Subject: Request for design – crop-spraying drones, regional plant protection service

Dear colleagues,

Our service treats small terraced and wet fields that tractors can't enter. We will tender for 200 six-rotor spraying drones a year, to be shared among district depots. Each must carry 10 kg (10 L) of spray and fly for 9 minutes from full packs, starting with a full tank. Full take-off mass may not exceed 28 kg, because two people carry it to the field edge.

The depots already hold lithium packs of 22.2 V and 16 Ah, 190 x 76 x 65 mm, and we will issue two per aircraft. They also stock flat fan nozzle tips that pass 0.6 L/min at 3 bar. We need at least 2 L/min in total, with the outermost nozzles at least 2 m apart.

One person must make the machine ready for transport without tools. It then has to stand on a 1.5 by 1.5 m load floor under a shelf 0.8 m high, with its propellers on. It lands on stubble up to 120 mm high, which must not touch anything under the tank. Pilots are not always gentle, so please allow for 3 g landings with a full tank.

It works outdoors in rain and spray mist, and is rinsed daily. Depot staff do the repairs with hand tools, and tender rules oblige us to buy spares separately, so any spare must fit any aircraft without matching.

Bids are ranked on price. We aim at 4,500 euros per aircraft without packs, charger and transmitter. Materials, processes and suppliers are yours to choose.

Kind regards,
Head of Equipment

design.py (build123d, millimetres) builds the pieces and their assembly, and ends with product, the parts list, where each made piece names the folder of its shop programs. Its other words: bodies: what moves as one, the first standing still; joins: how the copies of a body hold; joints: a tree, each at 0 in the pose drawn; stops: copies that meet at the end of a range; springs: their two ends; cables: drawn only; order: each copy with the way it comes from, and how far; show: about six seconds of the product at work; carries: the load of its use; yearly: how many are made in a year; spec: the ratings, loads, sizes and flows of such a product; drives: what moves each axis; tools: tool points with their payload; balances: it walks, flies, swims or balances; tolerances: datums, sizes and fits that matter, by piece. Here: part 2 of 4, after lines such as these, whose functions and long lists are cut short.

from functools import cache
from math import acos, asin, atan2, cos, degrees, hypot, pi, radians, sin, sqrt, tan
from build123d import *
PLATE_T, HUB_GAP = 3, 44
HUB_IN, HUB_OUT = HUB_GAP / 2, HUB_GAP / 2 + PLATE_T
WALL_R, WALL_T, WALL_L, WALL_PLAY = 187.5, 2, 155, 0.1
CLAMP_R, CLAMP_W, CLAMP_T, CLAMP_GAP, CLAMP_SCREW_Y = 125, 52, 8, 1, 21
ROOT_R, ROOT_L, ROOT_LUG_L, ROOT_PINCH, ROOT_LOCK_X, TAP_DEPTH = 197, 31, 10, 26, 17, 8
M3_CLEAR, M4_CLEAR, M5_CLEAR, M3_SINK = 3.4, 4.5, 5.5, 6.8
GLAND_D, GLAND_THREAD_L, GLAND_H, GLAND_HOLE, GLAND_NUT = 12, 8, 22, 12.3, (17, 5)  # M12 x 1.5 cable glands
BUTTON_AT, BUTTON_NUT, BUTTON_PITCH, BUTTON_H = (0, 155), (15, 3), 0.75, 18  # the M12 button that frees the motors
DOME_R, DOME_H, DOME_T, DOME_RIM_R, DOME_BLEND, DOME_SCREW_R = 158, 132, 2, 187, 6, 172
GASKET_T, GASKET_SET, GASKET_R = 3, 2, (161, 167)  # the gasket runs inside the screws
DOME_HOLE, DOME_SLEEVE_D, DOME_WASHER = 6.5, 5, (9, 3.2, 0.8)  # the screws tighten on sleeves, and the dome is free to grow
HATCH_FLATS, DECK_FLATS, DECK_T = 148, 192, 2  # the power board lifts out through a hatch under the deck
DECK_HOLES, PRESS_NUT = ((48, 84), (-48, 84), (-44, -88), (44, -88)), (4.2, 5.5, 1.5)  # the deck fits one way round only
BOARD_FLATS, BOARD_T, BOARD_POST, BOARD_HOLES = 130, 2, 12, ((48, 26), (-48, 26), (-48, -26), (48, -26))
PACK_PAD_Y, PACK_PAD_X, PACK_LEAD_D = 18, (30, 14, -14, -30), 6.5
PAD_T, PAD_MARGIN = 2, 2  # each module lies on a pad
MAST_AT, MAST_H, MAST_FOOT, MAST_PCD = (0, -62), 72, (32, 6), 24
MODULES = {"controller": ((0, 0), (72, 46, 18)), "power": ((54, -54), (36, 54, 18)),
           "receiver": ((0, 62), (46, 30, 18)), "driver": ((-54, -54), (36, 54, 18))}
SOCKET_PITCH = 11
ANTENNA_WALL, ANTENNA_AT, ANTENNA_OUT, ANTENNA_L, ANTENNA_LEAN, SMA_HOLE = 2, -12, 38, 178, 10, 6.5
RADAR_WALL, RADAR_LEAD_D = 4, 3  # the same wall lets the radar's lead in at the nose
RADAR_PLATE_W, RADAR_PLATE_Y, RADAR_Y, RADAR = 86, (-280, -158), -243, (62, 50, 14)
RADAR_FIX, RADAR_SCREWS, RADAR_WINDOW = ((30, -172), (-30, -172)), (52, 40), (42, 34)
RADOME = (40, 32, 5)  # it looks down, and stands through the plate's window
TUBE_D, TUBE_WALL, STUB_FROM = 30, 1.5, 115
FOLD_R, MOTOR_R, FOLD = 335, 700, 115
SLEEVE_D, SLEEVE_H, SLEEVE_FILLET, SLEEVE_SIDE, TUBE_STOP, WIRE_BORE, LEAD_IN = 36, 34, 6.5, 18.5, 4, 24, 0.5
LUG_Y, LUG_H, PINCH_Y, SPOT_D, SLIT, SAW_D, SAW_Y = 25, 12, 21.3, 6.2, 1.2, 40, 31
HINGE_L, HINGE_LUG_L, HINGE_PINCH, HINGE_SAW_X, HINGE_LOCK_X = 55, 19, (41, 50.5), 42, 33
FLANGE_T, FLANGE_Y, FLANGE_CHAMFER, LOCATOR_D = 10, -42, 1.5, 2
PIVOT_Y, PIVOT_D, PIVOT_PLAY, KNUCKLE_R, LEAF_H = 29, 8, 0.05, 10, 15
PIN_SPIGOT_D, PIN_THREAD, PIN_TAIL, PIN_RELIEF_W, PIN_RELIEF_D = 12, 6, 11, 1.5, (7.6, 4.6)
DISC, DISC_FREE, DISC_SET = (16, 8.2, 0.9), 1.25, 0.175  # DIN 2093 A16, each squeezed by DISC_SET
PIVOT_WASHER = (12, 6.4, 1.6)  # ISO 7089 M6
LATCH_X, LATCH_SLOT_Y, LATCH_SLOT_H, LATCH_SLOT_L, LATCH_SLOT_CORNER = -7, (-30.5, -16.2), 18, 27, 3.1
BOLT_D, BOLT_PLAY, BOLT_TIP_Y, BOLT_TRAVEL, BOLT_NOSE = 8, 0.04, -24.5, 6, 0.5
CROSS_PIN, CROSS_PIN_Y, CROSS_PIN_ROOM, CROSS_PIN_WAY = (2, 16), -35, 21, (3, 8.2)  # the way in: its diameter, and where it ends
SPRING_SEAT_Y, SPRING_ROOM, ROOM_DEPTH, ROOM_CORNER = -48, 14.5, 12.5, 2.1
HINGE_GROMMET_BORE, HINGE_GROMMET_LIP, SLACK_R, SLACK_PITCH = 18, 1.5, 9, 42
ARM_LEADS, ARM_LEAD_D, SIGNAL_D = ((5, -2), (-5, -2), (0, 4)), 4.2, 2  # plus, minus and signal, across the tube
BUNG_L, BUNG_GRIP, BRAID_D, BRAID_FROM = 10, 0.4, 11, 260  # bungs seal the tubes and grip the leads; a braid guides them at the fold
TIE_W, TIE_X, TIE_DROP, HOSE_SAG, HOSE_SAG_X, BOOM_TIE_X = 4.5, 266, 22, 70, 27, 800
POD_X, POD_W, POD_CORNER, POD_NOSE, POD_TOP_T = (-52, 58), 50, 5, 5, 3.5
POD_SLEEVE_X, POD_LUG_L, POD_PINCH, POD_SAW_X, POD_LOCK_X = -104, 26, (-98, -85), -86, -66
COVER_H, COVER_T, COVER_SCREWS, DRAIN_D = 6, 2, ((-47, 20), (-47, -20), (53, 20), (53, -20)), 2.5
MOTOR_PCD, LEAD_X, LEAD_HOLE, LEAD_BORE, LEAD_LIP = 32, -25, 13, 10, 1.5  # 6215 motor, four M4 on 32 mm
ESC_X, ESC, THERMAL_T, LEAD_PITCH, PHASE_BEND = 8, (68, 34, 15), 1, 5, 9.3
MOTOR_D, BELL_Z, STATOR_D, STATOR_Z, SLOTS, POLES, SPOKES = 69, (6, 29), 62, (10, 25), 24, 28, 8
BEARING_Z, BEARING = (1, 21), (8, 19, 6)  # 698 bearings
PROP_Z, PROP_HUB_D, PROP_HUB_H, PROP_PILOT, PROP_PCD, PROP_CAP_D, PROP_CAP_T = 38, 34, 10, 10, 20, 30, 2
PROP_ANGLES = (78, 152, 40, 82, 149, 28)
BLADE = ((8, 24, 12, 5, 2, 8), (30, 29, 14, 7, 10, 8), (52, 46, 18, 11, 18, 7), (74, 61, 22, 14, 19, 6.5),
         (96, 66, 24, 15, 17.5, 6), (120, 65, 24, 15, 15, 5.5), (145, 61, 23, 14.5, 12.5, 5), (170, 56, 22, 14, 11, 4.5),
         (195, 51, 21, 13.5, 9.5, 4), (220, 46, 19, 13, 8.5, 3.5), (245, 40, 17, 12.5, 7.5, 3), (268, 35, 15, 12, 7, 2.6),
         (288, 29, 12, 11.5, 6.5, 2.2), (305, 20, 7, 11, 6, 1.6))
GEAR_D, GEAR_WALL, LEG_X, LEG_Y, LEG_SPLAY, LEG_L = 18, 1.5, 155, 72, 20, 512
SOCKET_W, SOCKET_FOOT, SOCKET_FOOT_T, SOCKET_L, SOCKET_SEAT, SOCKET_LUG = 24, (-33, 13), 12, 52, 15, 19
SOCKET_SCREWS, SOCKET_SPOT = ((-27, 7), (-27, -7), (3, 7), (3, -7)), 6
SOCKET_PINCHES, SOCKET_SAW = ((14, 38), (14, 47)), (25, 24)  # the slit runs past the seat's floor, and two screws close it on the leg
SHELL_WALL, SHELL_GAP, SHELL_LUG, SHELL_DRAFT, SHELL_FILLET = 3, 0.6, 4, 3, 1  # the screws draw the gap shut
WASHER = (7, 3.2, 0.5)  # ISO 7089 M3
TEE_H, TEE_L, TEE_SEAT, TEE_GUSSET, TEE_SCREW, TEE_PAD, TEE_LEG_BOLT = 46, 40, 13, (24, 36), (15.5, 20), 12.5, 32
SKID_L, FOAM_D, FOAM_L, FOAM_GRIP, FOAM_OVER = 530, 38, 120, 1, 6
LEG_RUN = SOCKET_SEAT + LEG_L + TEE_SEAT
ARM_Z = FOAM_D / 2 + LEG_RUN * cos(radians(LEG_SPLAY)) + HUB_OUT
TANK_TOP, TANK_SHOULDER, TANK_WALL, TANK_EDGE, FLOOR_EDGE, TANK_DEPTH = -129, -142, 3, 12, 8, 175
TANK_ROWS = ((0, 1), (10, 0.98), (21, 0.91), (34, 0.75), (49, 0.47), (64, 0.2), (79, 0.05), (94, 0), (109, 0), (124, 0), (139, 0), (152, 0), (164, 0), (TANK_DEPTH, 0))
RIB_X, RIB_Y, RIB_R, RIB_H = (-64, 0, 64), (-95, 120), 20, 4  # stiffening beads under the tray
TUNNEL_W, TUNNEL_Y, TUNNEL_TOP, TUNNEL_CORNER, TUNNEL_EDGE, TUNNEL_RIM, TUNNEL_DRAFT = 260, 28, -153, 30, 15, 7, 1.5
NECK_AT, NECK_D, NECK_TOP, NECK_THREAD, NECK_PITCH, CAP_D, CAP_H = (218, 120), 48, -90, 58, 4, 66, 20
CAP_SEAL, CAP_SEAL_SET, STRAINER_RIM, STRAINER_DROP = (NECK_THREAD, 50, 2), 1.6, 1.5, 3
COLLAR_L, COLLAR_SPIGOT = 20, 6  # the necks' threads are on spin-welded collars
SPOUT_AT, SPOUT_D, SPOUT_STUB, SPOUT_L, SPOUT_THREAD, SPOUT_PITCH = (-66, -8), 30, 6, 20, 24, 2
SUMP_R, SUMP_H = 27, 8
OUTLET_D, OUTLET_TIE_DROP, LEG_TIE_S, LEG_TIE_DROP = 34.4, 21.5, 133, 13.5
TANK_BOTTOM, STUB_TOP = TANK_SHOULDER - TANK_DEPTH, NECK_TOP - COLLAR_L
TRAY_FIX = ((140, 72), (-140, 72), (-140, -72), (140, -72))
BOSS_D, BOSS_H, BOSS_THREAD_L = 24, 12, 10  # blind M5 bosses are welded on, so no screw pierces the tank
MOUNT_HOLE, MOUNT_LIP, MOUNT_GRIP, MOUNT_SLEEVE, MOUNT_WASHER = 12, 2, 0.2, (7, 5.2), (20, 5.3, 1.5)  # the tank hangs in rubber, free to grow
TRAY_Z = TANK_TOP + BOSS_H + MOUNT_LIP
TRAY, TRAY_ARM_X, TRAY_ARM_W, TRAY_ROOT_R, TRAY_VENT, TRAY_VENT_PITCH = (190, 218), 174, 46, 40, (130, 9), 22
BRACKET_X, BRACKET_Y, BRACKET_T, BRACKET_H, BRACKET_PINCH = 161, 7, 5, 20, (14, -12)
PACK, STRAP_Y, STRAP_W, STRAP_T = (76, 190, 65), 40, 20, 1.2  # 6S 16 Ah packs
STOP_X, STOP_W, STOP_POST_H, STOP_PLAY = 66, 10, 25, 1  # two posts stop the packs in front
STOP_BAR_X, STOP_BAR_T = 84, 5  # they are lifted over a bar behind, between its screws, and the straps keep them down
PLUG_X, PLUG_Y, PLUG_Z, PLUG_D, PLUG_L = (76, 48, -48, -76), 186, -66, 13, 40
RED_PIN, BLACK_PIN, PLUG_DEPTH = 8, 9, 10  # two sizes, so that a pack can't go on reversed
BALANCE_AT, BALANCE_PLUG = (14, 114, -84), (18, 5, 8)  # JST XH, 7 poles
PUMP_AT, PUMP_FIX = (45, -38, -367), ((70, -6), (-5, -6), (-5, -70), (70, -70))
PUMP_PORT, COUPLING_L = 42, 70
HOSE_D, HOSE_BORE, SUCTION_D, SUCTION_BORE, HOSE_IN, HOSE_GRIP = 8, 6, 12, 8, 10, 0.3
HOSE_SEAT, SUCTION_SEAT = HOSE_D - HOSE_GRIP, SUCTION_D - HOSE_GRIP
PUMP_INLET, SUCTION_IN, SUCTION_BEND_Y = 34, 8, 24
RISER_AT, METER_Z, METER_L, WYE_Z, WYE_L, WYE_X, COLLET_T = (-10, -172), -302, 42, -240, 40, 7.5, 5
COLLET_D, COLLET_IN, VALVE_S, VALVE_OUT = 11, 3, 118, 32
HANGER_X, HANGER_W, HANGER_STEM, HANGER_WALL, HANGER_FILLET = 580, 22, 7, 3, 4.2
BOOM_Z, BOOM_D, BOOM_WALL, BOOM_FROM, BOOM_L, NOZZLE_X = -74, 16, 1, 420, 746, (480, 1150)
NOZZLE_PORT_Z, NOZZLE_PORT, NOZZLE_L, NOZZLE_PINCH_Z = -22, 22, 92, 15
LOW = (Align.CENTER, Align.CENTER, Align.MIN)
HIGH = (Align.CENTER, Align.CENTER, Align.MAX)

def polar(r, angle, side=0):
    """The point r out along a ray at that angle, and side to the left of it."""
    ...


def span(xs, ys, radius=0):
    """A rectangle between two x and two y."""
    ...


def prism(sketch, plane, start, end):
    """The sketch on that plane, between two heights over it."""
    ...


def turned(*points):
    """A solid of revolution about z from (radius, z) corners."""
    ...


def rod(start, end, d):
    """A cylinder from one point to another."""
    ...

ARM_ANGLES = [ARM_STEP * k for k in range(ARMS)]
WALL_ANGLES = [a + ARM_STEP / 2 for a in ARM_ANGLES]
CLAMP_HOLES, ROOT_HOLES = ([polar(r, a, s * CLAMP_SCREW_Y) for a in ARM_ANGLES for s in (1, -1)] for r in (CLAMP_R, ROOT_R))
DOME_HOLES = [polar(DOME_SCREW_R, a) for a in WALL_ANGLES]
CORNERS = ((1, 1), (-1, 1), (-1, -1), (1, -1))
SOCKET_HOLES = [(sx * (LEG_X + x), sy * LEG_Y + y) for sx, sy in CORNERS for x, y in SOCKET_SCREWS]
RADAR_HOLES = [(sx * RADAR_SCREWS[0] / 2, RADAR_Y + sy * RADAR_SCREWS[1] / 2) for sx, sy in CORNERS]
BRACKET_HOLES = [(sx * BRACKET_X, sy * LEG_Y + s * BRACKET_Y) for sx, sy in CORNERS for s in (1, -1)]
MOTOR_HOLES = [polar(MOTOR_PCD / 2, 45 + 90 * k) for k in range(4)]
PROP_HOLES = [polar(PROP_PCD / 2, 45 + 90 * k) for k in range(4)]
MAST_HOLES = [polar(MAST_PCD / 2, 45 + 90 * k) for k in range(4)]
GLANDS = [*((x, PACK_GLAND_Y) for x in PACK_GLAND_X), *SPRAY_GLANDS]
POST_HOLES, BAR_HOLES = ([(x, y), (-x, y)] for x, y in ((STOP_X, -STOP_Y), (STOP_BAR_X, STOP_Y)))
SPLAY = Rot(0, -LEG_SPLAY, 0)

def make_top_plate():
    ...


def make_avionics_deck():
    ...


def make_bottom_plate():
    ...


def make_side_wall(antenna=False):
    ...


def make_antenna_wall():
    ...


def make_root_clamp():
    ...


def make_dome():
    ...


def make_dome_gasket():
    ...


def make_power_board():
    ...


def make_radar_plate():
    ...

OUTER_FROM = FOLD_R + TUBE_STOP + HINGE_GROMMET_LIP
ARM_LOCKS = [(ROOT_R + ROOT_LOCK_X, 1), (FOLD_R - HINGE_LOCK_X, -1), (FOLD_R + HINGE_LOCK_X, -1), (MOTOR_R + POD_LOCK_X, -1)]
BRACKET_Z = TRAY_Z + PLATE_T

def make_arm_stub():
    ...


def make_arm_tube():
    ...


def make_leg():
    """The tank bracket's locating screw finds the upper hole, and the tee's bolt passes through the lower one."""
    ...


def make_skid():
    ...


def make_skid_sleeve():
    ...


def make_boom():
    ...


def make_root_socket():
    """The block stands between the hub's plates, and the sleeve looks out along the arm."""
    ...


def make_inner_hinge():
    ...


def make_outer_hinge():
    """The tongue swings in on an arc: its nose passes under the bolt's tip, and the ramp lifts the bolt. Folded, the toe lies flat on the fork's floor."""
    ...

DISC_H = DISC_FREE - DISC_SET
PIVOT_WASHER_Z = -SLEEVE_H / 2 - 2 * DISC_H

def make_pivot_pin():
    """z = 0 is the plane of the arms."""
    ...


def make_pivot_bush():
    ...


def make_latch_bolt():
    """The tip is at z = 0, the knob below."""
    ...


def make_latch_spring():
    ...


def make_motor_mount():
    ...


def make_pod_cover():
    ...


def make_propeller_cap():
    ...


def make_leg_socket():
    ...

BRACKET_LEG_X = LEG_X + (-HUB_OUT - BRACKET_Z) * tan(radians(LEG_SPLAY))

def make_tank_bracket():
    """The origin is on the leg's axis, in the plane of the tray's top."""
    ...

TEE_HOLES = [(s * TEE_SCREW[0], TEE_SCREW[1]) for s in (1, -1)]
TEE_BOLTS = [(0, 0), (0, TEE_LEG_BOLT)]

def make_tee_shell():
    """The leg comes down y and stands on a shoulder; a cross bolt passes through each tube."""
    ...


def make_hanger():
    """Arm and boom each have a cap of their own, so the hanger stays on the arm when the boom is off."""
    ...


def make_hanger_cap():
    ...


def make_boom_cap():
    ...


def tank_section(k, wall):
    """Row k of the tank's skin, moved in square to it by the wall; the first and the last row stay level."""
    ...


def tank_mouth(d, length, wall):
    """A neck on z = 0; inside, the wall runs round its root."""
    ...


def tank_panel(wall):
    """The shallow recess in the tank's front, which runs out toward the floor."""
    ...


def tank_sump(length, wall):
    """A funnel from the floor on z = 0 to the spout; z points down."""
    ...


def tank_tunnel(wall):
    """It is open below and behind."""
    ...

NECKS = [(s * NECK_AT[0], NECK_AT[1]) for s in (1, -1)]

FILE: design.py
@cache
def tank_form(wall, over=0):
    """The tank's outside (wall 0) or the room in it; necks and spout run on by over."""
    sections, bead_z = [tank_section(k, wall) for k in range(len(TANK_ROWS))], TANK_TOP + RIB_H - RIB_R
    with BuildPart() as p:
        extrude(Face(sections[0]), TANK_TOP - wall - TANK_SHOULDER, dir=(0, 0, 1))
        fillet(p.edges().group_by(Axis.Z)[-1], TANK_EDGE - wall)
        add(Solid.make_loft(sections))
        fillet(p.edges().group_by(Axis.Z)[0], FLOOR_EDGE - wall)
        add(tank_panel(wall), mode=Mode.SUBTRACT)
        with BuildSketch(Location((0, sum(RIB_Y) / 2, bead_z)), mode=Mode.PRIVATE) as bead:
            SlotCenterToCenter(RIB_Y[1] - RIB_Y[0], 2 * (RIB_R - wall), rotation=90)
            split(bisect_by=Plane.YZ)
        rib = revolve(bead.sketch, Axis((0, 0, bead_z), (0, 1, 0)), mode=Mode.PRIVATE)
        add([Pos(x, 0, 0) * rib for x in RIB_X])
        add(tank_tunnel(wall), mode=Mode.SUBTRACT)
        fillet(p.edges(Select.NEW), TUNNEL_RIM - wall)
        add([Pos(*at, TANK_TOP) * tank_mouth(NECK_D, STUB_TOP - TANK_TOP + over, wall) for at in NECKS])
        add(Pos(*SPOUT_AT, TANK_BOTTOM) * Rot(180, 0, 0) * tank_sump(SPOUT_STUB + over, wall))
    return p.part


def make_tank():
    with BuildPart() as p:
        add(tank_form(0))
        add(tank_form(TANK_WALL, 1), mode=Mode.SUBTRACT)
    return p.part


def make_battery_tray():
    with BuildPart() as p:
        with BuildSketch() as s:
            Rectangle(*TRAY)
            with GridLocations(0, 2 * LEG_Y, 1, 2):
                Rectangle(2 * TRAY_ARM_X, TRAY_ARM_W)
            fillet([v for v in s.vertices() if abs(v.X) < TRAY_ARM_X - 1 and abs(v.Y) < LEG_Y], TRAY_ROOT_R)
            fillet([v for v in s.vertices() if abs(v.X) > TRAY_ARM_X - 1 or abs(v.Y) > LEG_Y], 6)
            with GridLocations(0, TRAY_VENT_PITCH, 1, 8):
                SlotOverall(*TRAY_VENT, mode=Mode.SUBTRACT)
            with GridLocations(2 * PACK[0] + 3, 2 * STRAP_Y, 2, 2):
                SlotOverall(STRAP_W + 6, 4, rotation=90, mode=Mode.SUBTRACT)
            with Locations(*TRAY_FIX):
                Circle(MOUNT_HOLE / 2, mode=Mode.SUBTRACT)
            with Locations(*BRACKET_HOLES, *POST_HOLES, *BAR_HOLES):
                Circle(M3_CLEAR / 2, mode=Mode.SUBTRACT)
        extrude(amount=PLATE_T)
    return p.part


def make_stop_bar():
    with BuildPart() as p:
        with BuildSketch():
            SlotCenterToCenter(2 * STOP_BAR_X, STOP_W)
            with GridLocations(2 * STOP_BAR_X, 0, 2, 1):
                Circle(M3_CLEAR / 2, mode=Mode.SUBTRACT)
        extrude(amount=STOP_BAR_T)
    return p.part


# ---- Bought parts

def ring(d, bore, h):
    with BuildPart() as p:
        Cylinder(d / 2, h, align=LOW)
        Hole(bore / 2)
    return p.part


def screw(style, d, length):
    """ISO 4762 cap, ISO 7380 button, ISO 10642 countersunk or ISO 4026 set screw."""
    r, cap = d / 2, {2: 1.9, 3: 2.75, 4: 3.5, 5: 4.25}[d]
    head, key = {"cap": (((r, 0), (cap, 0), (cap, 0.9 * d), (cap - 0.1 * d, d), (0, d)), 0.8 * d),
                 "button": (((r, 0), (0.95 * d, 0), (0.95 * d, 0.08 * d), (0.8 * d, 0.3 * d), (0.42 * d, 0.55 * d), (0, 0.55 * d)), 0.62 * d),
                 "sunk": (((r, -0.62 * d), (1.12 * d, 0), (0, 0)), 0.66 * d), "set": (((r, 0), (0, 0)), 0.5 * d)}[style]
    with BuildPart() as p:
        add(turned((0, -length), (0.77 * r, -length), (r, 0.12 * d - length), *head))
        with BuildSketch(Plane.XY.offset(head[-1][1])):
            RegularPolygon(key / 2, 6, major_radius=False)
        extrude(amount=-0.4 * d, mode=Mode.SUBTRACT)
    return p.part


def hexagon(flats, bore, h):
    with BuildPart() as p:
        with BuildSketch():
            RegularPolygon(flats / 2, 6, major_radius=False)
            Circle(bore / 2, mode=Mode.SUBTRACT)
        extrude(amount=h)
    return p.part


def make_lock_nut(d=3):
    flats, metal, h = {3: (5.5, 2.4, 4), 6: (10, 5.2, 7)}[d]
    with BuildPart() as p:
        add(hexagon(flats, d, metal))
        add(turned((d / 2, metal), (0.47 * flats, metal), (0.4 * flats, h), (d / 2, h)))
    return p.part


THUMB_SCREW_L = 12


def make_thumb_screw():
    """DIN 464 M4."""
    return turned((0, -THUMB_SCREW_L), (1.6, -THUMB_SCREW_L), (2, 0.4 - THUMB_SCREW_L), (2, 0), (4, 0), (4, 6), (8, 6), (8, 9), (7.5, 9.5), (0, 9.5))


def make_disc_spring():
    """As it is squeezed; the outer edge stands on z = 0."""
    (d, bore, t), rise = DISC, DISC_H - DISC[2]
    return turned((d / 2, 0), (d / 2, t), (bore / 2, DISC_H), (bore / 2, rise))


def make_cross_pin():
    r, half = CROSS_PIN[0] / 2, CROSS_PIN[1] / 2
    return turned((r - 0.4, -half), (r - 0.2, -half), (r, 0.4 - half), (r, half - 0.4), (r - 0.2, half), (r - 0.4, half))


def make_grommet(hole, bore, wall, lip):
    r = hole / 2
    return turned((bore / 2, -lip), (r + lip, -lip), (r + lip, 0), (r, 0), (r, wall), (r + lip, wall), (r + lip, wall + lip), (bore / 2, wall + lip))


def make_tank_bush():
    """Two meet in each of the tray's holes; the flange lies on z = 0."""
    bore, r, rim = MOUNT_SLEEVE[0] / 2, (MOUNT_HOLE + MOUNT_GRIP) / 2, MOUNT_WASHER[0] / 2
    return turned((bore, -PLATE_T / 2), (r, -PLATE_T / 2), (r, 0), (rim, 0), (rim, MOUNT_LIP), (bore, MOUNT_LIP))


def make_gland():
    """The thread points to -z."""
    r, bore = GLAND_D / 2, PACK_LEAD_D / 2
    with BuildPart() as p:
        add(turned((bore, -GLAND_THREAD_L), (r, -GLAND_THREAD_L), (r, 5.5), (8.3, 5.5), (8.3, 16), (r, GLAND_H), (bore, GLAND_H)))
        add(hexagon(15, 2 * bore, 3.5))
    return p.part


def make_safety_button():
    """The flange lies under the hub's floor on z = 0, and the thread points to +z."""
    r = GLAND_D / 2
    return turned((0, -3.5), (4.5, -3.5), (4.5, -2), (8, -2), (8, 0), (r, 0), (r, BUTTON_H - 4), (4, BUTTON_H - 4), (4, BUTTON_H), (0, BUTTON_H))


def make_lead_bung():
    """A rubber plug along x, tight in the arm's tube and on each of its leads."""
    with BuildPart() as p:
        with BuildSketch(Plane.YZ):
            Circle(TUBE_D / 2 - TUBE_WALL + BUNG_GRIP / 2)
            for at, d in zip(ARM_LEADS, (ARM_LEAD_D, ARM_LEAD_D, SIGNAL_D)):
                with Locations(at):
                    Circle(d / 2, mode=Mode.SUBTRACT)
        extrude(amount=BUNG_L)
    return p.part


def make_hinge_grommet():
    """It lines a hinge half's wire bore from z = 0; the tube's end traps its lip."""
    r, bore, lip, back = WIRE_BORE / 2, HINGE_GROMMET_BORE / 2, TUBE_D / 2 - 0.2, TUBE_STOP + HINGE_GROMMET_LIP
    return turned((bore + 1, 0.5), (r, 0.5), (r, TUBE_STOP), (lip, TUBE_STOP), (lip, back), (bore, back), (bore, 1.5))


def make_press_nut():
    """The body hangs under z = 0, and the knurled shank stands in the plate."""
    shank, body, h = PRESS_NUT
    return turned((1.5, -h), (body / 2, -h), (body / 2, 0), (shank / 2, 0), (shank / 2, h), (1.5, h))


def make_tank_boss():
    """Its foot is welded to the tank on z = 0."""
    r, floor = BOSS_D / 2, BOSS_H - BOSS_THREAD_L
    return turned((0, 0), (r, 0), (r, 3), (8, 5), (8, BOSS_H), (2.5, BOSS_H), (2.5, floor), (0, floor))


def block(size, corner=0):
    with BuildPart() as p:
        Box(*size, align=LOW)
        if corner:
            fillet(p.edges().filter_by(Axis.Z), corner)
    return p.part


def make_module(name):
    """A cased board with keyed sockets in its sides."""
    w, l, h = size = MODULES[name][1]
    with BuildPart() as p:
        add(block(size, 4))
        chamfer(p.edges().group_by(Axis.Z)[-1], 1.5)
        with Locations((0, 0, h / 2)):
            with GridLocations(w, SOCKET_PITCH, 2, 3 if l > 40 else 1):
                Box(6, 8, 5, mode=Mode.SUBTRACT)
            with GridLocations(SOCKET_PITCH, l, 5 if w > 60 else 1, 2):
                Box(8, 6, 5, mode=Mode.SUBTRACT)
    return p.part


def make_damping_pad(name):
    w, l, _ = MODULES[name][1]
    return block((w - 2 * PAD_MARGIN, l - 2 * PAD_MARGIN, PAD_T), 3)


def make_satellite_unit():
    foot, t = MAST_FOOT[0] / 2, MAST_FOOT[1]
    with BuildPart() as p:
        add(turned((0, 0), (foot, 0), (foot, t), (5, t), (5, 16), (3, 16), (3, MAST_H), (26, MAST_H), (28, MAST_H + 5), (26, MAST_H + 11),
                   (14, MAST_H + 15), (0, MAST_H + 15)))
        add([rod((*at, 0), (*at, t), 3) for at in MAST_HOLES], mode=Mode.SUBTRACT)
    return p.part


def make_radar():
    """The radome hangs under the mounting face on z = 0; the lid is on top, and the socket at the rear."""
    with BuildPart() as p:
        add(block(RADAR, 4))
        chamfer(p.edges().group_by(Axis.Z)[-1], 2)
        add(Pos(0, 0, -RADOME[2]) * block(RADOME, 4))
        with GridLocations(*RADAR_SCREWS, 2, 2):
            Cylinder(1.5, 6, align=LOW, mode=Mode.SUBTRACT)
        with Locations((0, 0, RADAR[2])):
            Box(RADAR[0] - 20, RADAR[1] - 20, 1, align=HIGH, mode=Mode.SUBTRACT)
        with Locations((ANTENNA_AT, RADAR[1] / 2, RADAR[2] / 2)):
            Box(8, 6, 5, mode=Mode.SUBTRACT)
    return p.part


def make_antenna():
    """The SMA bulkhead lies along z, with its shoulder on z = 0; the whip stands along y."""
    with BuildPart() as p:
        add(turned((0, -10), (3.17, -10), (3.17, 0), (5, 0), (5, ANTENNA_OUT - 3), (0, ANTENNA_OUT - 3)))
        with Locations((0, 0, ANTENNA_OUT)):
            Sphere(6.5)
        add(Pos(0, 0, ANTENNA_OUT) * Rot(-86, 0, 0) * turned((0, 0), (5.5, 0), (6, 85), (3.5, 110), (2.8, ANTENNA_L - 2), (1.5, ANTENNA_L), (0, ANTENNA_L)))
    return p.part


def make_motor_base():
    (bore, d, w), (low, high) = BEARING, BEARING_Z
    with BuildPart() as p:
        add(turned((d / 2, 0), (33, 0), (33, 5), (31, 5), (31, 3), (20, 3), (20, 8), (13, 8), (13, high + w), (d / 2, high + w),
                   (d / 2, high), (8, high), (8, low + w), (d / 2, low + w)))
        with Locations(*MOTOR_HOLES):
            Cylinder(2, 8, align=LOW, mode=Mode.SUBTRACT)
        with PolarLocations(25.5, 6):
            Hole(4)
        with BuildSketch(Location((LEAD_X, 0, 0))):
            SlotCenterPoint((-10, 0), (0, 0), LEAD_HOLE + 2 * LEAD_LIP + 1)
        extrude(amount=8, mode=Mode.SUBTRACT)
    return p.part


def make_motor_stator():
    low, high = STATOR_Z
    with BuildPart() as p:
        with BuildSketch(Plane.XY.offset(low)):
            Circle(21)
            with PolarLocations(25, SLOTS):
                Rectangle(12, 4.8)
            Circle(STATOR_D / 2, mode=Mode.INTERSECT)
            Circle(13, mode=Mode.SUBTRACT)
        extrude(amount=high - low)
    return p.part


def make_motor_bell():
    with BuildPart() as p:
        add(Pos(0, 0, BELL_Z[0]) * ring(MOTOR_D, MOTOR_D - 3, BELL_Z[1] - BELL_Z[0]))
        with BuildSketch(Plane.XY.offset(STATOR_Z[0])):
            with PolarLocations(STATOR_D / 2 + 1.5, POLES):
                Rectangle(2.2, 5.5)
        extrude(amount=STATOR_Z[1] - STATOR_Z[0])
    return p.part


def make_motor_top():
    """The bell's spoked lid with the shaft, its retaining collar and the propeller's seat."""
    rim, shaft, (low, high) = BELL_Z[1], BEARING[0] / 2 - 0.02, BEARING_Z
    seat, pilot = high + BEARING[2] + 0.05, PROP_Z + PROP_HUB_H + PROP_CAP_T
    with BuildPart() as p:
        add(turned((0, 0.2), (5, 0.2), (5, low - 0.05), (shaft, low - 0.05), (shaft, seat), (5, seat), (5, rim - 1), (15, rim - 1), (15, rim + 2),
                   (31, rim), (MOTOR_D / 2, rim), (MOTOR_D / 2, rim + 1.5), (32, rim + 3), (15, rim + 5.5), (15, PROP_Z),
                   (PROP_PILOT / 2 - 0.03, PROP_Z), (PROP_PILOT / 2 - 0.03, pilot), (0, pilot)))
        with BuildSketch(Plane.XY.offset(rim - 2)) as vents:
            Circle(30.5)
            Circle(17, mode=Mode.SUBTRACT)
            with PolarLocations(24, SPOKES):
                Rectangle(20, 4.5, mode=Mode.SUBTRACT)
        extrude(amount=10, mode=Mode.SUBTRACT)
        add([rod((*at, PROP_Z), (*at, rim), 3) for at in PROP_HOLES], mode=Mode.SUBTRACT)
    return p.part


def make_motor_bearing():
    bore, d, w = BEARING
    return turned((bore / 2, 0), (5.7, 0), (5.7, 0.3), (8, 0.3), (8, 0), (d / 2, 0), (d / 2, w), (8, w), (8, w - 0.3), (5.7, w - 0.3), (5.7, w), (bore / 2, w))


def blade_section(hand, r, chord, ahead, high, pitch, thick):
    """A cambered section at radius r, its leading edge toward hand * y."""
    def point(u, side):
        half = 1.3 * thick * sqrt(u) * (1 - u) + 0.25 * u
        back, up = polar(u * chord, -pitch, 0.12 * chord * u * (1 - u) * min(1, r / 75) + side * half)
        return Vector(r, hand * (ahead - back), high + up)
    stations = (1, 0.8, 0.55, 0.3, 0.12, 0.03)
    points = [*(point(u, 1) for u in stations), point(0, 0), *(point(u, -1) for u in stations[::-1])]
    return Wire([Edge.make_spline(points, parameters=list(range(len(points)))), Edge.make_line(points[-1], points[0])])


def make_propeller(hand):
    """24 x 8 inch; hand 1 lifts when it turns anticlockwise from above."""
    blade = Solid.make_loft([blade_section(hand, *row) for row in BLADE])
    with BuildPart() as p:
        Cylinder(PROP_HUB_D / 2, PROP_HUB_H, align=LOW)
        add([blade, Rot(0, 0, 180) * blade])
        Hole(PROP_PILOT / 2)
        with Locations(*PROP_HOLES):
            Hole(1.6)
    return p.part


def band(xs, zs, width, t):
    """A strap or tie drawn tight round a rectangle."""
    with BuildPart() as p:
        with BuildSketch(Plane.XZ):
            add(span((xs[0] - t, xs[1] + t), (zs[0] - t, zs[1] + t), t))
            add(span(xs, zs), mode=Mode.SUBTRACT)
        extrude(amount=width / 2, both=True)
    return p.part


def make_battery():
    with BuildPart() as p:
        Box(*PACK, align=LOW)
        fillet(p.edges().filter_by(Axis.Y), 4)
    return p.part


def make_battery_plug(size):
    """The half with the shrouded pin; the halves meet on z = 0, and its lead leaves upward."""
    r, pin, deep, end = PLUG_D / 2, size / 2, PLUG_DEPTH, PLUG_L / 2
    return turned((0, 1), (pin, 1), (pin, deep), (pin + 1, deep), (pin + 1, 0), (r, 0), (r, end - 5), (r - 1.5, end), (0, end))


def make_battery_socket(size):
    r, pin, deep, end = PLUG_D / 2, size / 2, PLUG_DEPTH, PLUG_L / 2
    return turned((0, 0), (pin, 0), (pin, deep), (pin + 1, deep), (pin + 1, 0), (r, 0), (r, 5 - end), (r - 1.5, -end), (0, -end))


def make_stop_post():
    return turned((1.5, 0), (STOP_W / 2, 0), (STOP_W / 2, STOP_POST_H - 1), (STOP_W / 2 - 1, STOP_POST_H), (1.5, STOP_POST_H))


def make_neck_collar():
    """It stands on the moulded neck at z = 0, with its spigot inside; the strainer lies on a ledge below the sealing face."""
    r, bore, crest, ledge = NECK_D / 2, NECK_D / 2 - TANK_WALL, NECK_THREAD / 2, COLLAR_L - STRAINER_DROP
    return turned((r, 0), (crest, 3), (crest, COLLAR_L), (crest - 3, COLLAR_L), (crest - 3, ledge), (crest - 6, ledge), (crest - 6, 5), (bore - 1.8, 1),
                  (bore - 1.8, -COLLAR_SPIGOT), (bore - 0.2, -COLLAR_SPIGOT), (bore - 0.2, 0))


def make_outlet_boss():
    """Its tapped end is on z = 0, and its cup goes over the spout."""
    r, seat = SPOUT_D / 2 + 0.2, SPOUT_L - SPOUT_STUB
    return turned((SPOUT_THREAD / 2, 0), (OUTLET_D / 2, 0), (OUTLET_D / 2, seat + 4), (r, seat + 4), (r, seat), (SPOUT_THREAD / 2, seat))


def make_tank_cap():
    """z = 0 is the face that seals; the hole in the middle vents the tank."""
    with BuildPart() as p:
        add(turned((0.6, 0), (NECK_THREAD / 2, 0), (NECK_THREAD / 2, 3 - CAP_H), (CAP_D / 2, 3 - CAP_H), (CAP_D / 2, 1.5), (CAP_D / 2 - 1.5, 3), (0.6, 3)))
        with PolarLocations(CAP_D / 2 + 4.5, 12):
            Hole(6)
    return p.part


def make_strainer():
    r = NECK_D / 2 - TANK_WALL - 1
    with BuildPart() as p:
        add(turned((0, -45), (r - 3, -45), (r, 0), (NECK_THREAD / 2 - 3.3, 0), (NECK_THREAD / 2 - 3.3, STRAINER_RIM), (r - 1.2, STRAINER_RIM), (r - 4.2, -44), (0, -44)))
        with Locations((0, 0, -22)):
            with PolarLocations(r, 8):
                Box(12, 2, 34, mode=Mode.SUBTRACT)
    return p.part


OUTLET_Z = TANK_BOTTOM - SUMP_H - SPOUT_L
OUTLET_DROP = OUTLET_Z - PUMP_AT[2]
OUTLET_PORT, OUTLET_THREAD_L, STEM_D, SWIVEL_D, SWIVEL_H, BOWL_THREAD_L, BOWL_H = 26, 10, 20, 31, 20, 8, 20
BOWL_Z = -OUTLET_DROP - SWIVEL_H / 2


def make_outlet_filter():
    """The stem screws into the outlet boss, whose end is z = 0; valve and mesh inside it are left undrawn."""
    r, seat, end = STEM_D / 2, BOWL_Z + SWIVEL_H, BOWL_Z - BOWL_THREAD_L
    with BuildPart() as p:
        add(turned((r - 3, end), (r, end), (r, seat), (14, seat), (16, -6), (16, 0), (SPOUT_THREAD / 2, 0), (SPOUT_THREAD / 2, OUTLET_THREAD_L), (r - 3, OUTLET_THREAD_L)))
        add(rod((0, -r, -OUTLET_DROP), (0, r, -OUTLET_DROP), SUCTION_BORE + 1), mode=Mode.SUBTRACT)
    return p.part


def make_outlet_swivel():
    """A ring that turns on the stem, so that its port points to +y however the thread ends; z = 0 is the port's axis."""
    r, half = STEM_D / 2, SWIVEL_H / 2
    with BuildPart() as p:
        Cylinder(SWIVEL_D / 2, SWIVEL_H)
        add(rod((0, 0, 0), (0, OUTLET_PORT, 0), 17))
        add(turned((0, -half), (r, -half), (r, 4 - half), (r + 3, 4 - half), (r + 3, half - 4), (r, half - 4), (r, half), (0, half)), mode=Mode.SUBTRACT)
        add([rod((0, y, 0), (0, OUTLET_PORT, 0), d) for y, d in ((0, SUCTION_BORE), (OUTLET_PORT - SUCTION_IN, SUCTION_SEAT))], mode=Mode.SUBTRACT)
    return p.part


def make_filter_bowl():
    """It unscrews downward with the mesh."""
    with BuildPart() as p:
        add(turned((STEM_D / 2, 0), (14, 0), (14, 4 - BOWL_H), (11, -BOWL_H), (0, -BOWL_H), (0, 3 - BOWL_H), (STEM_D / 2, 3 - BOWL_H)))
        with PolarLocations(16, 8):
            Hole(3)
    return p.part


PUMP_FOOT_Z = TANK_BOTTOM - BOSS_H
PUMP_BELL_X = -62


def make_pump():
    """The shaft lies along x; the ports are in the head, the inlet toward +y."""
    foot, feet = PUMP_FOOT_Z - PUMP_AT[2], [(x - PUMP_AT[0], y - PUMP_AT[1]) for x, y in PUMP_FIX]
    with BuildPart() as p:
        add(Rot(0, 90, 0) * turned((0, 18), (21, 18), (24, 14), (24, -14), (22, -14), (22, -46), (19, PUMP_BELL_X + 1), (14, PUMP_BELL_X + 1), (14, PUMP_BELL_X - 18), (0, PUMP_BELL_X - 18)))
        add(prism(span((feet[1][0] - 8, feet[0][0] + 8), (feet[2][1] - 8, feet[0][1] + 8), 6), Plane.XY, foot - PLATE_T, foot))
        add(prism(span((-42, -16), (-12, 12)), Plane.XY, 0, foot - PLATE_T))
        add(rod((0, PUMP_INLET, 0), (0, -PUMP_PORT + 10, 0), 18))
        add(rod((0, 0, 0), (0, -PUMP_PORT, 0), 16))
        add([rod((0, PUMP_INLET, 0), (0, y, 0), d) for y, d in ((-PUMP_PORT, SUCTION_BORE), (PUMP_INLET - SUCTION_IN, SUCTION_SEAT))], mode=Mode.SUBTRACT)
        add([rod((-18, 0, 0), (PUMP_BELL_X - 18, 0, 0), 6), rod((-18, 0, 0), (-34, 0, 0), 30)], mode=Mode.SUBTRACT)
        add([rod((*at, foot - PLATE_T), (*at, foot), M5_CLEAR) for at in feet], mode=Mode.SUBTRACT)
    return p.part


def make_pump_rotor():
    """The motor's bell, its shaft and the eccentric that works the diaphragm."""
    end = PUMP_BELL_X - 21
    with BuildPart() as p:
        add(Rot(0, 90, 0) * turned((0, -19), (2.97, -19), (2.97, end + 2.9), (14.4, end + 2.9), (14.4, PUMP_BELL_X), (18, PUMP_BELL_X), (18, end), (0, end)))
        add(rod((-24, 2, 0), (-33.9, 2, 0), 20))
    return p.part


def make_quick_coupling():
    """Along z from the pump's port, which it screws 10 over."""
    return turned((8, -10), (12, -10), (12, 14), (14, 16), (15.5, 24), (15.5, 40), (12, 42), (12, 46), (13, 47), (12, 62), (8, COUPLING_L), (HOSE_SEAT / 2, COUPLING_L),
                  (HOSE_SEAT / 2, COUPLING_L - HOSE_IN), (HOSE_BORE / 2, COUPLING_L - HOSE_IN), (HOSE_BORE / 2, 0), (8, 0))


def make_flow_sensor():
    a, b = HOSE_SEAT / 2, HOSE_BORE / 2
    return turned((a, 0), (5.5, 0), (6.5, 14), (9, 18), (9, METER_L), (COLLET_D / 2, METER_L), (COLLET_D / 2, METER_L - COLLET_IN),
                  (a, METER_L - COLLET_IN), (a, METER_L - HOSE_IN), (b, METER_L - HOSE_IN), (b, HOSE_IN), (a, HOSE_IN))


def make_wye():
    with BuildPart() as p:
        add(rod((0, 0, 0), (0, 0, 22), 16))
        with BuildSketch(Plane.XY.offset(18)):
            SlotCenterToCenter(2 * WYE_X, 15)
        extrude(amount=WYE_L - 18)
        add([rod((0, 0, 0), (0, 0, HOSE_IN), HOSE_SEAT), rod((0, 0, 0), (0, 0, 22), HOSE_BORE)], mode=Mode.SUBTRACT)
        with BuildSketch(Plane.XY.offset(21)):
            SlotCenterToCenter(2 * WYE_X, HOSE_D)
        extrude(amount=6, mode=Mode.SUBTRACT)
        for z, d in ((25, HOSE_D), (WYE_L - COLLET_IN, COLLET_D)):
            add([rod((s * WYE_X, 0, z), (s * WYE_X, 0, WYE_L), d) for s in (1, -1)], mode=Mode.SUBTRACT)
    return p.part


def make_collet():
    return turned((HOSE_D / 2, -COLLET_IN), (COLLET_D / 2, -COLLET_IN), (COLLET_D / 2, 1.5), (6.9, 1.5), (6.9, COLLET_T), (HOSE_D / 2, COLLET_T))


def make_purge_valve():
    """Clips on a leg along z; the hose passes along y, and the purge port points to +x."""
    with BuildPart() as p:
        Cylinder(GEAR_D / 2 + 2, 14)
        add([rod((8, 0, 0), (VALVE_OUT, 0, 0), 15), rod((20, -16, 0), (20, 16, 0), 13)])
        Hole(GEAR_D / 2)
        add(prism(span((-GEAR_D, 0), (-7, 7)), Plane.XY, -7, 7), mode=Mode.SUBTRACT)
        add([rod((20, -16, 0), (20, 16, 0), HOSE_D), rod((VALVE_OUT - COLLET_IN, 0, 0), (VALVE_OUT, 0, 0), COLLET_D)], mode=Mode.SUBTRACT)
    return p.part


def hose(path, d, bore):
    with BuildPart() as p:
        with BuildSketch(Plane(path @ 0, z_dir=path % 0)):
            Circle(d / 2)
            Circle(bore / 2, mode=Mode.SUBTRACT)
        sweep(path=path)
    return p.part


def make_suction_hose():
    """A loop under the tank, which gives when the ports stray, and springs out of them by hand."""
    (x0, y0), (x1, y1, z) = SPOUT_AT, PUMP_AT
    with BuildLine() as path:
        Line((x0, y0 + OUTLET_PORT - SUCTION_IN, z), (x0, SUCTION_BEND_Y, z))
        TangentArc((x0, SUCTION_BEND_Y, z), (x1, SUCTION_BEND_Y, z), tangent=(0, 1, 0))
        Line((x1, SUCTION_BEND_Y, z), (x1, y1 + PUMP_INLET - SUCTION_IN, z))
    return hose(path.wire(), SUCTION_D, SUCTION_BORE)


def make_riser_hose():
    start = Vector(PUMP_AT) - (0, PUMP_PORT + COUPLING_L, 0)
    end = Vector(*RISER_AT, METER_Z)
    with BuildLine() as path:
        Line(start + (0, HOSE_IN, 0), start)
        Bezier(start, start - (0, 34, 0), end - (0, 0, 38), end)
        Line(end, end + (0, 0, HOSE_IN))
    return hose(path.wire(), HOSE_D, HOSE_BORE)


def make_nozzle_body(through):
    """On a boom along x: clamp, hose ports, anti-drip valve under the inlet, and the stem for the cap."""
    z, w = NOZZLE_PORT_Z, SHELL_LUG
    with BuildPart() as p:
        add(rod((-10, 0, 0), (10, 0, 0), BOOM_D + 7))
        add(prism(span((-7, 7), (0, NOZZLE_PINCH_Z + 5), 3), Plane.XZ, -w, w))
        add(turned((0, -9), (9, -9), (9, -40), (11, -42), (11, -68), (8, -70), (8, -NOZZLE_L), (0, -NOZZLE_L)))
        add(rod((-NOZZLE_PORT, 0, z), (NOZZLE_PORT if through else 0, 0, z), 14))
        add(Pos(0, 0, -55) * Rot(0, -90, 0) * turned((0, 0), (9, 0), (9, 18), (15, 18), (15, 33), (12, 36), (0, 36)))
        add(rod((-10, 0, 0), (10, 0, 0), BOOM_D), mode=Mode.SUBTRACT)
        add(prism(span((-10, 10), (0, 2 * NOZZLE_PINCH_Z)), Plane.XZ, -SLIT / 2, SLIT / 2), mode=Mode.SUBTRACT)
        add(rod((0, -w, NOZZLE_PINCH_Z), (0, w, NOZZLE_PINCH_Z), M3_CLEAR), mode=Mode.SUBTRACT)
        add([rod((-NOZZLE_PORT, 0, z), (NOZZLE_PORT if through else 4, 0, z), HOSE_D), rod((0, 0, z), (0, 0, -NOZZLE_L), HOSE_BORE)], mode=Mode.SUBTRACT)
    return p.part


def make_nozzle_cap():
    """A winged cap with a flat fan tip; z = 0 is the end of the stem."""
    with BuildPart() as p:
        add(turned((0.5, -16), (5, -16), (6, -9), (11, -8), (12.5, 0), (12.5, 10), (8, 10), (8, 0), (3, 0), (3, -11), (0.5, -13)))
        with GridLocations(29, 0, 2, 1):
            Box(7, 3, 14)
        with Locations((0, 0, -16)):
            Box(12, 1.2, 3, mode=Mode.SUBTRACT)
    return p.part


def make_cable_tie(d, drop):
    """Round a tube of diameter d along x, and a hose that runs drop below it."""
    flank = degrees(acos((d - HOSE_D) / 2 / drop))
    with BuildPart() as p:
        with BuildSketch(Plane.YZ):
            for grow, mode in ((1, Mode.ADD), (0, Mode.SUBTRACT)):
                big, small = d / 2 + grow, HOSE_D / 2 + 0.2 + grow
                Circle(big, mode=mode)
                with Locations((0, -drop)):
                    Circle(small, mode=mode)
                Polygon(polar(big, -90 - flank), Vector(polar(small, -90 - flank)) - (0, drop), Vector(polar(small, flank - 90)) - (0, drop),
                        polar(big, flank - 90), align=None, mode=mode)
        extrude(amount=TIE_W / 2, both=True)
    return p.part


# ---- Where everything stands

X, Y, Z = Vector(1, 0, 0), Vector(0, 1, 0), Vector(0, 0, 1)


def aim(at, way):
    """A place whose z points that way."""
    return Location(Plane(at, z_dir=way))


def spot(frame, *at):
    return [round(v, 3) for v in (frame * Pos(*at)).position]


def heading(frame, way):
    return [round(v, 5) for v in (frame * Pos(Vector(way).normalized())).position - frame.position]


HUB = Pos(0, 0, ARM_Z)
ARM = [HUB * Rot(0, 0, a) for a in ARM_ANGLES]
HINGE = [arm * Pos(FOLD_R, 0, 0) for arm in ARM]
PIVOT = [hinge * Pos(0, PIVOT_Y, 0) for hinge in HINGE]
POD = [arm * Pos(MOTOR_R, 0, 0) for arm in ARM]
MOTOR = [pod * Pos(0, 0, SLEEVE_H / 2) for pod in POD]
ROTOR = [motor * Rot(0, 0, blade - a) for motor, blade, a in zip(MOTOR, PROP_ANGLES, ARM_ANGLES)]
COVER = [pod * Pos(0, 0, -SLEEVE_H / 2 - COVER_H) for pod in POD]
WALL = [HUB * Rot(0, 0, a) * Location(Plane((WALL_R - WALL_T / 2, 0, 0), x_dir=Y, z_dir=X)) for a in WALL_ANGLES]
ANTENNA = WALL[ANTENNA_WALL] * Pos(ANTENNA_AT, 0, WALL_T) * Rot(0, 0, ANTENNA_LEAN)
SOCKET = [HUB * Pos(sx * LEG_X, sy * LEG_Y, -HUB_OUT) * Rot(0, 0, 90 - 90 * sx) for sx, sy in CORNERS]
LEG = [socket * SPLAY for socket in SOCKET]
UPRIGHT = Rot(90, 0, 0)
TEE = [leg * Pos(0, 0, -LEG_RUN) * Rot(0, 0, 90) * UPRIGHT for leg in LEG]
BRACKET = [socket * Pos(BRACKET_LEG_X - LEG_X, 0, BRACKET_Z + HUB_OUT) for socket in SOCKET]
SKID = [tee * Pos(-LEG_Y, 0, 0) for tee in TEE[::2]]
VALVE = LEG[2] * Pos(0, 0, -VALVE_S)
BOOM_ARMS = (0, 3)
BOOM = [ARM[k] * Pos(0, 0, BOOM_Z) for k in BOOM_ARMS]
HANGER = [ARM[k] * Pos(HANGER_X, 0, 0) for k in BOOM_ARMS]
BOOM_CAP = [hanger * Pos(0, 0, BOOM_Z) * Rot(180, 0, 0) for hanger in HANGER]
NOZZLE = [boom * Pos(x, 0, 0) for x in NOZZLE_X for boom in BOOM]
PUMP = HUB * Pos(PUMP_AT)
OUTLET = HUB * Pos(*SPOUT_AT, OUTLET_Z)
BOARD_Z = BOARD_POST - HUB_IN
DOME_Z = HUB_OUT + GASKET_SET
DECK_Z = HUB_OUT + DECK_T
MODULE_Z = DECK_Z + PAD_T
OUTLET_TIE = OUTLET * Location(Plane((0, 0, TIE_W / 2 + 0.5), x_dir=Z, z_dir=-Y))
LEG_TIE = LEG[2] * Location(Plane((0, 0, -LEG_TIE_S), x_dir=-Z, z_dir=Y))
MAST = HUB * Pos(*MAST_AT, DECK_Z)
MOUNT = [HUB * Pos(*at, TANK_TOP + BOSS_H) for at in TRAY_FIX]
MOUNT_H = PLATE_T + 2 * MOUNT_LIP
# Pack A's leads end in sockets and pack B's in plugs, and the board's leads the other way round: each pack fits its own two leads only.
PLUG = [HUB * Pos(x, PLUG_Y, PLUG_Z - PLUG_L / 2) * Rot(180 * (j // 2), 0, 0) for j, x in enumerate(PLUG_X)]
LINK_FROM, LINK_TO = METER_Z + METER_L - HOSE_IN, WYE_Z + HOSE_IN

# Each pinch screw in nylon: its frame, the middle of the lug, and the way to the head
PINCHES = [*((t, Vector(at), Z) for t in TEE for at in TEE_HOLES), *((n, Vector(0, 0, NOZZLE_PINCH_Z), -Y) for n in NOZZLE)]
LEG_SCREWS = [at * SPLAY * aim((out, SOCKET_SPOT - SOCKET_W / 2, -down), -Y)
              for places, pinches in ((SOCKET, SOCKET_PINCHES), (BRACKET, [BRACKET_PINCH])) for at in places for out, down in pinches]
LEG_LOCATORS = [at * SPLAY * aim((0, -SOCKET_W / 2, -BRACKET_PINCH[1]), -Y) for at in BRACKET]

if __name__ == "__main__":
    cap_10, cap_12, cap_14, cap_16, cap_20, cap_30, cap_55 = (screw("cap", 3, length) for length in (10, 12, 14, 16, 20, 30, 55))
    button_8, button_12, sunk_8, set_4 = screw("button", 3, 8), screw("button", 3, 12), screw("sunk", 3, 8), screw("set", LOCATOR_D, 4)
    motor_screw, tank_screw, pump_screw, thumb_screw = screw("cap", 4, 10), screw("button", 5, 16), screw("button", 5, 12), make_thumb_screw()
    nut, pivot_nut, pivot_washer, disc, cross_pin = make_lock_nut(), make_lock_nut(PIN_THREAD), ring(*PIVOT_WASHER), make_disc_spring(), make_cross_pin()
    gland, gland_nut, bung = make_gland(), hexagon(GLAND_NUT[0], GLAND_D, GLAND_NUT[1]), make_lead_bung()
    wall, antenna_wall, clamp, spacer, post = make_side_wall(), make_antenna_wall(), make_root_clamp(), hexagon(5.5, 3, HUB_GAP), hexagon(5.5, 3, BOARD_POST)
    root, stub, arm_tube, inner, outer = make_root_socket(), make_arm_stub(), make_arm_tube(), make_inner_hinge(), make_outer_hinge()
    pin, bush, bolt, spring, liner = make_pivot_pin(), make_pivot_bush(), make_latch_bolt(), make_latch_spring(), make_hinge_grommet()
    mount, cover, esc, thermal_pad = make_motor_mount(), make_pod_cover(), block(ESC, 3), block((*ESC[:2], THERMAL_T), 3)
    lead_grommet = make_grommet(LEAD_HOLE, LEAD_BORE, POD_TOP_T, LEAD_LIP)
    base, stator, bell, top, bearing = make_motor_base(), make_motor_stator(), make_motor_bell(), make_motor_top(), make_motor_bearing()
    anticlockwise, clockwise, propeller_cap = make_propeller(1), make_propeller(-1), make_propeller_cap()
    socket, leg, tee, skid, sleeve, bracket = make_leg_socket(), make_leg(), make_tee_shell(), make_skid(), make_skid_sleeve(), make_tank_bracket()
    washer, dome_washer, dome_sleeve, press_nut = ring(*WASHER), ring(*DOME_WASHER), ring(DOME_SLEEVE_D, 3.2, GASKET_SET + DOME_T), make_press_nut()
    boss, collar, tank_cap, cap_seal, strainer = make_tank_boss(), make_neck_collar(), make_tank_cap(), ring(*CAP_SEAL), make_strainer()
    tank_bush, tank_sleeve, tank_washer = make_tank_bush(), ring(*MOUNT_SLEEVE, MOUNT_H), ring(*MOUNT_WASHER)
    battery, strap, stop_post = make_battery(), band((-PACK[0], PACK[0]), (0, PLATE_T + PACK[2]), STRAP_W, STRAP_T), make_stop_post()
    red_plug, black_plug, red_socket, black_socket = (make(size) for make in (make_battery_plug, make_battery_socket) for size in (RED_PIN, BLACK_PIN))
    balance_plug, module_pad = block(BALANCE_PLUG), make_damping_pad("power")
    hanger, hanger_cap, boom_cap, boom, nozzle_cap, collet = make_hanger(), make_hanger_cap(), make_boom_cap(), make_boom(), make_nozzle_cap(), make_collet()
    inner_nozzle, end_nozzle = make_nozzle_body(True), make_nozzle_body(False)
    arm_tie, boom_tie = make_cable_tie(TUBE_D, TIE_DROP), make_cable_tie(BOOM_D, -NOZZLE_PORT_Z)
    assembly = Compound(children=[
        HUB * Pos(0, 0, -HUB_OUT) * make_bottom_plate(),  # Bottom plate-1
        HUB * Pos(0, 0, HUB_IN) * make_top_plate(),  # Top plate-1
        *[at * wall for k, at in enumerate(WALL) if k not in (ANTENNA_WALL, RADAR_WALL)],  # Side wall
        *[WALL[k] * antenna_wall for k in (ANTENNA_WALL, RADAR_WALL)],  # Antenna wall
        *[at * Pos(CLAMP_R, 0, 0) * Rot(turn, 0, 0) * clamp for turn in (180, 0) for at in ARM],  # Root clamp
        *[HUB * Pos(*at, HUB_OUT) * cap_55 for at in CLAMP_HOLES],  # Clamp screw
        *[HUB * aim((*at, -HUB_OUT), -Z) * nut for at in CLAMP_HOLES],  # Clamp nut
        *[at * Pos(ROOT_R, 0, 0) * root for at in ARM],  # Root socket
        *[HUB * aim((*at, s * HUB_OUT), s * Z) * cap_10 for s in (-1, 1) for at in ROOT_HOLES],  # Root screw, thread lock
        *[at * Pos(ROOT_R + ROOT_PINCH, -PINCH_Y, LUG_H / 2) * cap_12 for at in ARM],  # Root pinch screw, thread lock
        *[HUB * Pos(*at, -HUB_IN) * spacer for at in DOME_HOLES],  # Hub spacer
        *[HUB * aim((*at, -HUB_OUT), -Z) * sunk_8 for at in DOME_HOLES],  # Spacer screw, thread lock
        WALL[RADAR_WALL] * Pos(ANTENNA_AT, 0, 0) * make_grommet(SMA_HOLE, RADAR_LEAD_D, WALL_T, 1.5),  # Grommet-1
        *[HUB * Pos(*at, -HUB_IN) * gland for at in GLANDS],  # Cable gland
        *[HUB * aim((*at, -HUB_OUT), -Z) * gland_nut for at in GLANDS],  # Gland nut
        HUB * Pos(*BUTTON_AT, -HUB_OUT) * make_safety_button(),  # Safety button-1
        HUB * Pos(*BUTTON_AT, -HUB_IN) * hexagon(BUTTON_NUT[0], GLAND_D, BUTTON_NUT[1]),  # Button nut-1
        HUB * Pos(0, 0, HUB_OUT) * make_dome_gasket(),  # Dome gasket-1
        HUB * Pos(0, 0, DOME_Z) * make_dome(),  # Dome-1
        *[HUB * Pos(*at, HUB_OUT) * dome_sleeve for at in DOME_HOLES],  # Dome sleeve
        *[HUB * Pos(*at, DOME_Z + DOME_T) * dome_washer for at in DOME_HOLES],  # Dome washer
        *[HUB * Pos(*at, DOME_Z + DOME_T + DOME_WASHER[2]) * button_12 for at in DOME_HOLES],  # Dome screw, nylon patch
        HUB * Pos(0, 0, BOARD_Z) * make_power_board(),  # Power board-1
        *[HUB * Pos(*at, -HUB_IN) * post for at in BOARD_HOLES],  # Board post
        *[HUB * aim((*at, z), way) * button_8 for z, way in ((-HUB_OUT, -Z), (BOARD_Z + BOARD_T, Z)) for at in BOARD_HOLES],  # Board screw, thread lock
        HUB * Pos(0, 0, HUB_OUT) * make_avionics_deck(),  # Avionics deck-1
        *[HUB * Pos(*at, HUB_IN) * press_nut for at in DECK_HOLES],  # Press nut
        *[HUB * Pos(*at, DECK_Z) * button_8 for at in DECK_HOLES],  # Deck screw, thread lock
        HUB * Pos(*MODULES["controller"][0], DECK_Z) * make_damping_pad("controller"),  # Controller pad-1
        HUB * Pos(*MODULES["receiver"][0], DECK_Z) * make_damping_pad("receiver"),  # Receiver pad-1
        *[HUB * Pos(*MODULES[name][0], DECK_Z) * module_pad for name in ("power", "driver")],  # Damping pad
        HUB * Pos(*MODULES["controller"][0], MODULE_Z) * make_module("controller"),  # Flight controller-1
        HUB * Pos(*MODULES["power"][0], MODULE_Z) * make_module("power"),  # Power module-1
        HUB * Pos(*MODULES["receiver"][0], MODULE_Z) * make_module("receiver"),  # Radio receiver-1
        HUB * Pos(*MODULES["driver"][0], MODULE_Z) * make_module("driver"),  # Pump driver-1
        MAST * make_satellite_unit(),  # Satellite unit-1
        *[MAST * aim((*at, -DECK_T), -Z) * button_8 for at in MAST_HOLES],  # Mast screw, nylon patch
        ANTENNA * make_antenna(),  # Antenna-1
        ANTENNA * Pos(0, 0, -WALL_T - 2) * hexagon(8, 6.35, 2),  # Antenna nut-1
        HUB * Pos(0, 0, -HUB_OUT - PLATE_T) * make_radar_plate(),  # Radar plate-1
        HUB * Pos(0, RADAR_Y, -HUB_OUT) * make_radar(),  # Terrain radar-1
        *[HUB * aim((*at, -HUB_OUT - PLATE_T), -Z) * button_8 for at in RADAR_HOLES],  # Radar screw, nylon patch
        *[HUB * aim((*at, -HUB_OUT - PLATE_T), -Z) * button_12 for at in RADAR_FIX],  # Radar plate screw
        *[HUB * Pos(*at, -HUB_IN) * nut for at in RADAR_FIX],  # Radar plate nut
        *[at * Pos(STUB_FROM, 0, 0) * stub for at in ARM],  # Arm stub
        *[at * inner for at in HINGE],  # Inner hinge
        *[at * outer for at in HINGE],  # Outer hinge
        *[at * aim((0, 0, 0), s * X) * liner for at in HINGE for s in (-1, 1)],  # Hinge grommet
        *[at * aim(s * LEAF_H / 2 * Z, s * Z) * bush for at in PIVOT for s in (1, -1)],  # Pivot bush
        *[at * pin for at in PIVOT],  # Pivot pin
        *[at * aim((0, 0, -SLEEVE_H / 2 - DISC_H), s * Z) * disc for at in PIVOT for s in (1, -1)],  # Disc spring
        *[at * aim(PIVOT_WASHER_Z * Z, -Z) * pivot_washer for at in PIVOT],  # Pivot washer
        *[at * aim((PIVOT_WASHER_Z - PIVOT_WASHER[2]) * Z, -Z) * pivot_nut for at in PIVOT],  # Pivot nut
        *[at * Pos(LATCH_X, BOLT_TIP_Y, 0) * Rot(-90, 0, 0) * bolt for at in HINGE],  # Latch bolt
        *[at * Pos(LATCH_X, CROSS_PIN_Y, 0) * cross_pin for at in HINGE],  # Latch pin
        *[at * Pos(LATCH_X, SPRING_SEAT_Y, 0) * Rot(-90, 0, 0) * spring for at in HINGE],  # Latch spring
        *[at * Pos(s * x, PINCH_Y, LUG_H / 2) * cap_12 for at in HINGE for s in (-1, 1) for x in HINGE_PINCH],  # Hinge screw, thread lock
        *[at * aim((x, side * SLEEVE_H / 2, 0), side * Y) * set_4 for at in ARM for x, side in ARM_LOCKS],  # Locating screw, thread lock
        *[at * Pos(OUTER_FROM, 0, 0) * arm_tube for at in ARM],  # Arm tube
        *[at * Pos(x, 0, 0) * bung for at in ARM for x in (STUB_FROM, OUTER_FROM)],  # Lead bung
        *[at * mount for at in POD],  # Motor mount
        *[at * Pos(x, s * PINCH_Y, LUG_H / 2) * cap_12 for at in POD for s in (1, -1) for x in POD_PINCH],  # Mount screw, thread lock
        *[at * Pos(LEAD_X, 0, -POD_TOP_T) * lead_grommet for at in MOTOR],  # Motor grommet
        *[at * cover for at in COVER],  # Pod cover
        *[at * aim((*hole, 0), -Z) * button_12 for at in COVER for hole in COVER_SCREWS],  # Cover screw, thread lock
        *[at * Pos(ESC_X, 0, COVER_T) * thermal_pad for at in COVER],  # Thermal pad
        *[at * Pos(ESC_X, 0, COVER_T + THERMAL_T) * esc for at in COVER],  # Speed controller
        *[at * base for at in MOTOR],  # Motor base
        *[at * stator for at in MOTOR],  # Motor stator
        *[at * Pos(0, 0, z) * bearing for at in MOTOR for z in BEARING_Z],  # Motor bearing
        *[at * bell for at in ROTOR],  # Motor bell
        *[at * top for at in ROTOR],  # Motor top
        *[at * aim((*hole, -POD_TOP_T), -Z) * motor_screw for at in MOTOR for hole in MOTOR_HOLES],  # Motor screw, thread lock
        *[at * Pos(0, 0, PROP_Z) * anticlockwise for at in ROTOR[0::2]],  # Propeller CCW
        *[at * Pos(0, 0, PROP_Z) * clockwise for at in ROTOR[1::2]],  # Propeller CW
        *[at * Pos(0, 0, PROP_Z + PROP_HUB_H) * propeller_cap for at in ROTOR],  # Propeller cap
        *[at * Pos(*hole, PROP_Z + PROP_HUB_H + PROP_CAP_T) * cap_20 for at in ROTOR for hole in PROP_HOLES],  # Propeller screw, thread lock
        *[at * socket for at in SOCKET],  # Leg socket
        *[HUB * Pos(*at, -HUB_IN) * cap_10 for at in SOCKET_HOLES],  # Socket screw, thread lock
        *[at * cap_16 for at in LEG_SCREWS],  # Leg screw, thread lock
        *[at * Pos(0, 0, -SOCKET_SEAT) * Rot(0, 90, 0) * leg for at in LEG],  # Leg
        *[at * Rot(0, turn, 0) * tee for at in TEE for turn in (0, 180)],  # Tee shell
        *[at * Pos(-SKID_L / 2, 0, 0) * skid for at in SKID],  # Skid
        *[at * Pos(*hole, TEE_PAD) * cap_30 for at in TEE for hole in TEE_BOLTS],  # Skid bolt
        *[at * aim((*hole, -TEE_PAD), -Z) * nut for at in TEE for hole in TEE_BOLTS],  # Skid nut
        *[at * Rot(0, 0, turn) * Pos(SKID_L / 2 + FOAM_OVER - FOAM_L, 0, 0) * sleeve for at in SKID for turn in (0, 180)],  # Skid sleeve
        *[frame * aim(at + s * SHELL_LUG * way, s * way) * washer for frame, at, way in PINCHES for s in (1, -1)],  # Pinch washer
        *[frame * aim(at + (SHELL_LUG + WASHER[2]) * way, way) * cap_14 for frame, at, way in PINCHES],  # Pinch screw
        *[frame * aim(at - (SHELL_LUG + WASHER[2]) * way, -way) * nut for frame, at, way in PINCHES],  # Pinch nut
        *[at * bracket for at in BRACKET],  # Tank bracket
        *[at * set_4 for at in LEG_LOCATORS],  # Leg locating screw, thread lock
        *[HUB * Pos(*at, BRACKET_Z + BRACKET_T) * cap_14 for at in BRACKET_HOLES],  # Bracket screw
        *[HUB * aim((*at, TRAY_Z), -Z) * nut for at in BRACKET_HOLES],  # Bracket nut
        HUB * Pos(0, 0, TRAY_Z) * make_battery_tray(),  # Battery tray-1
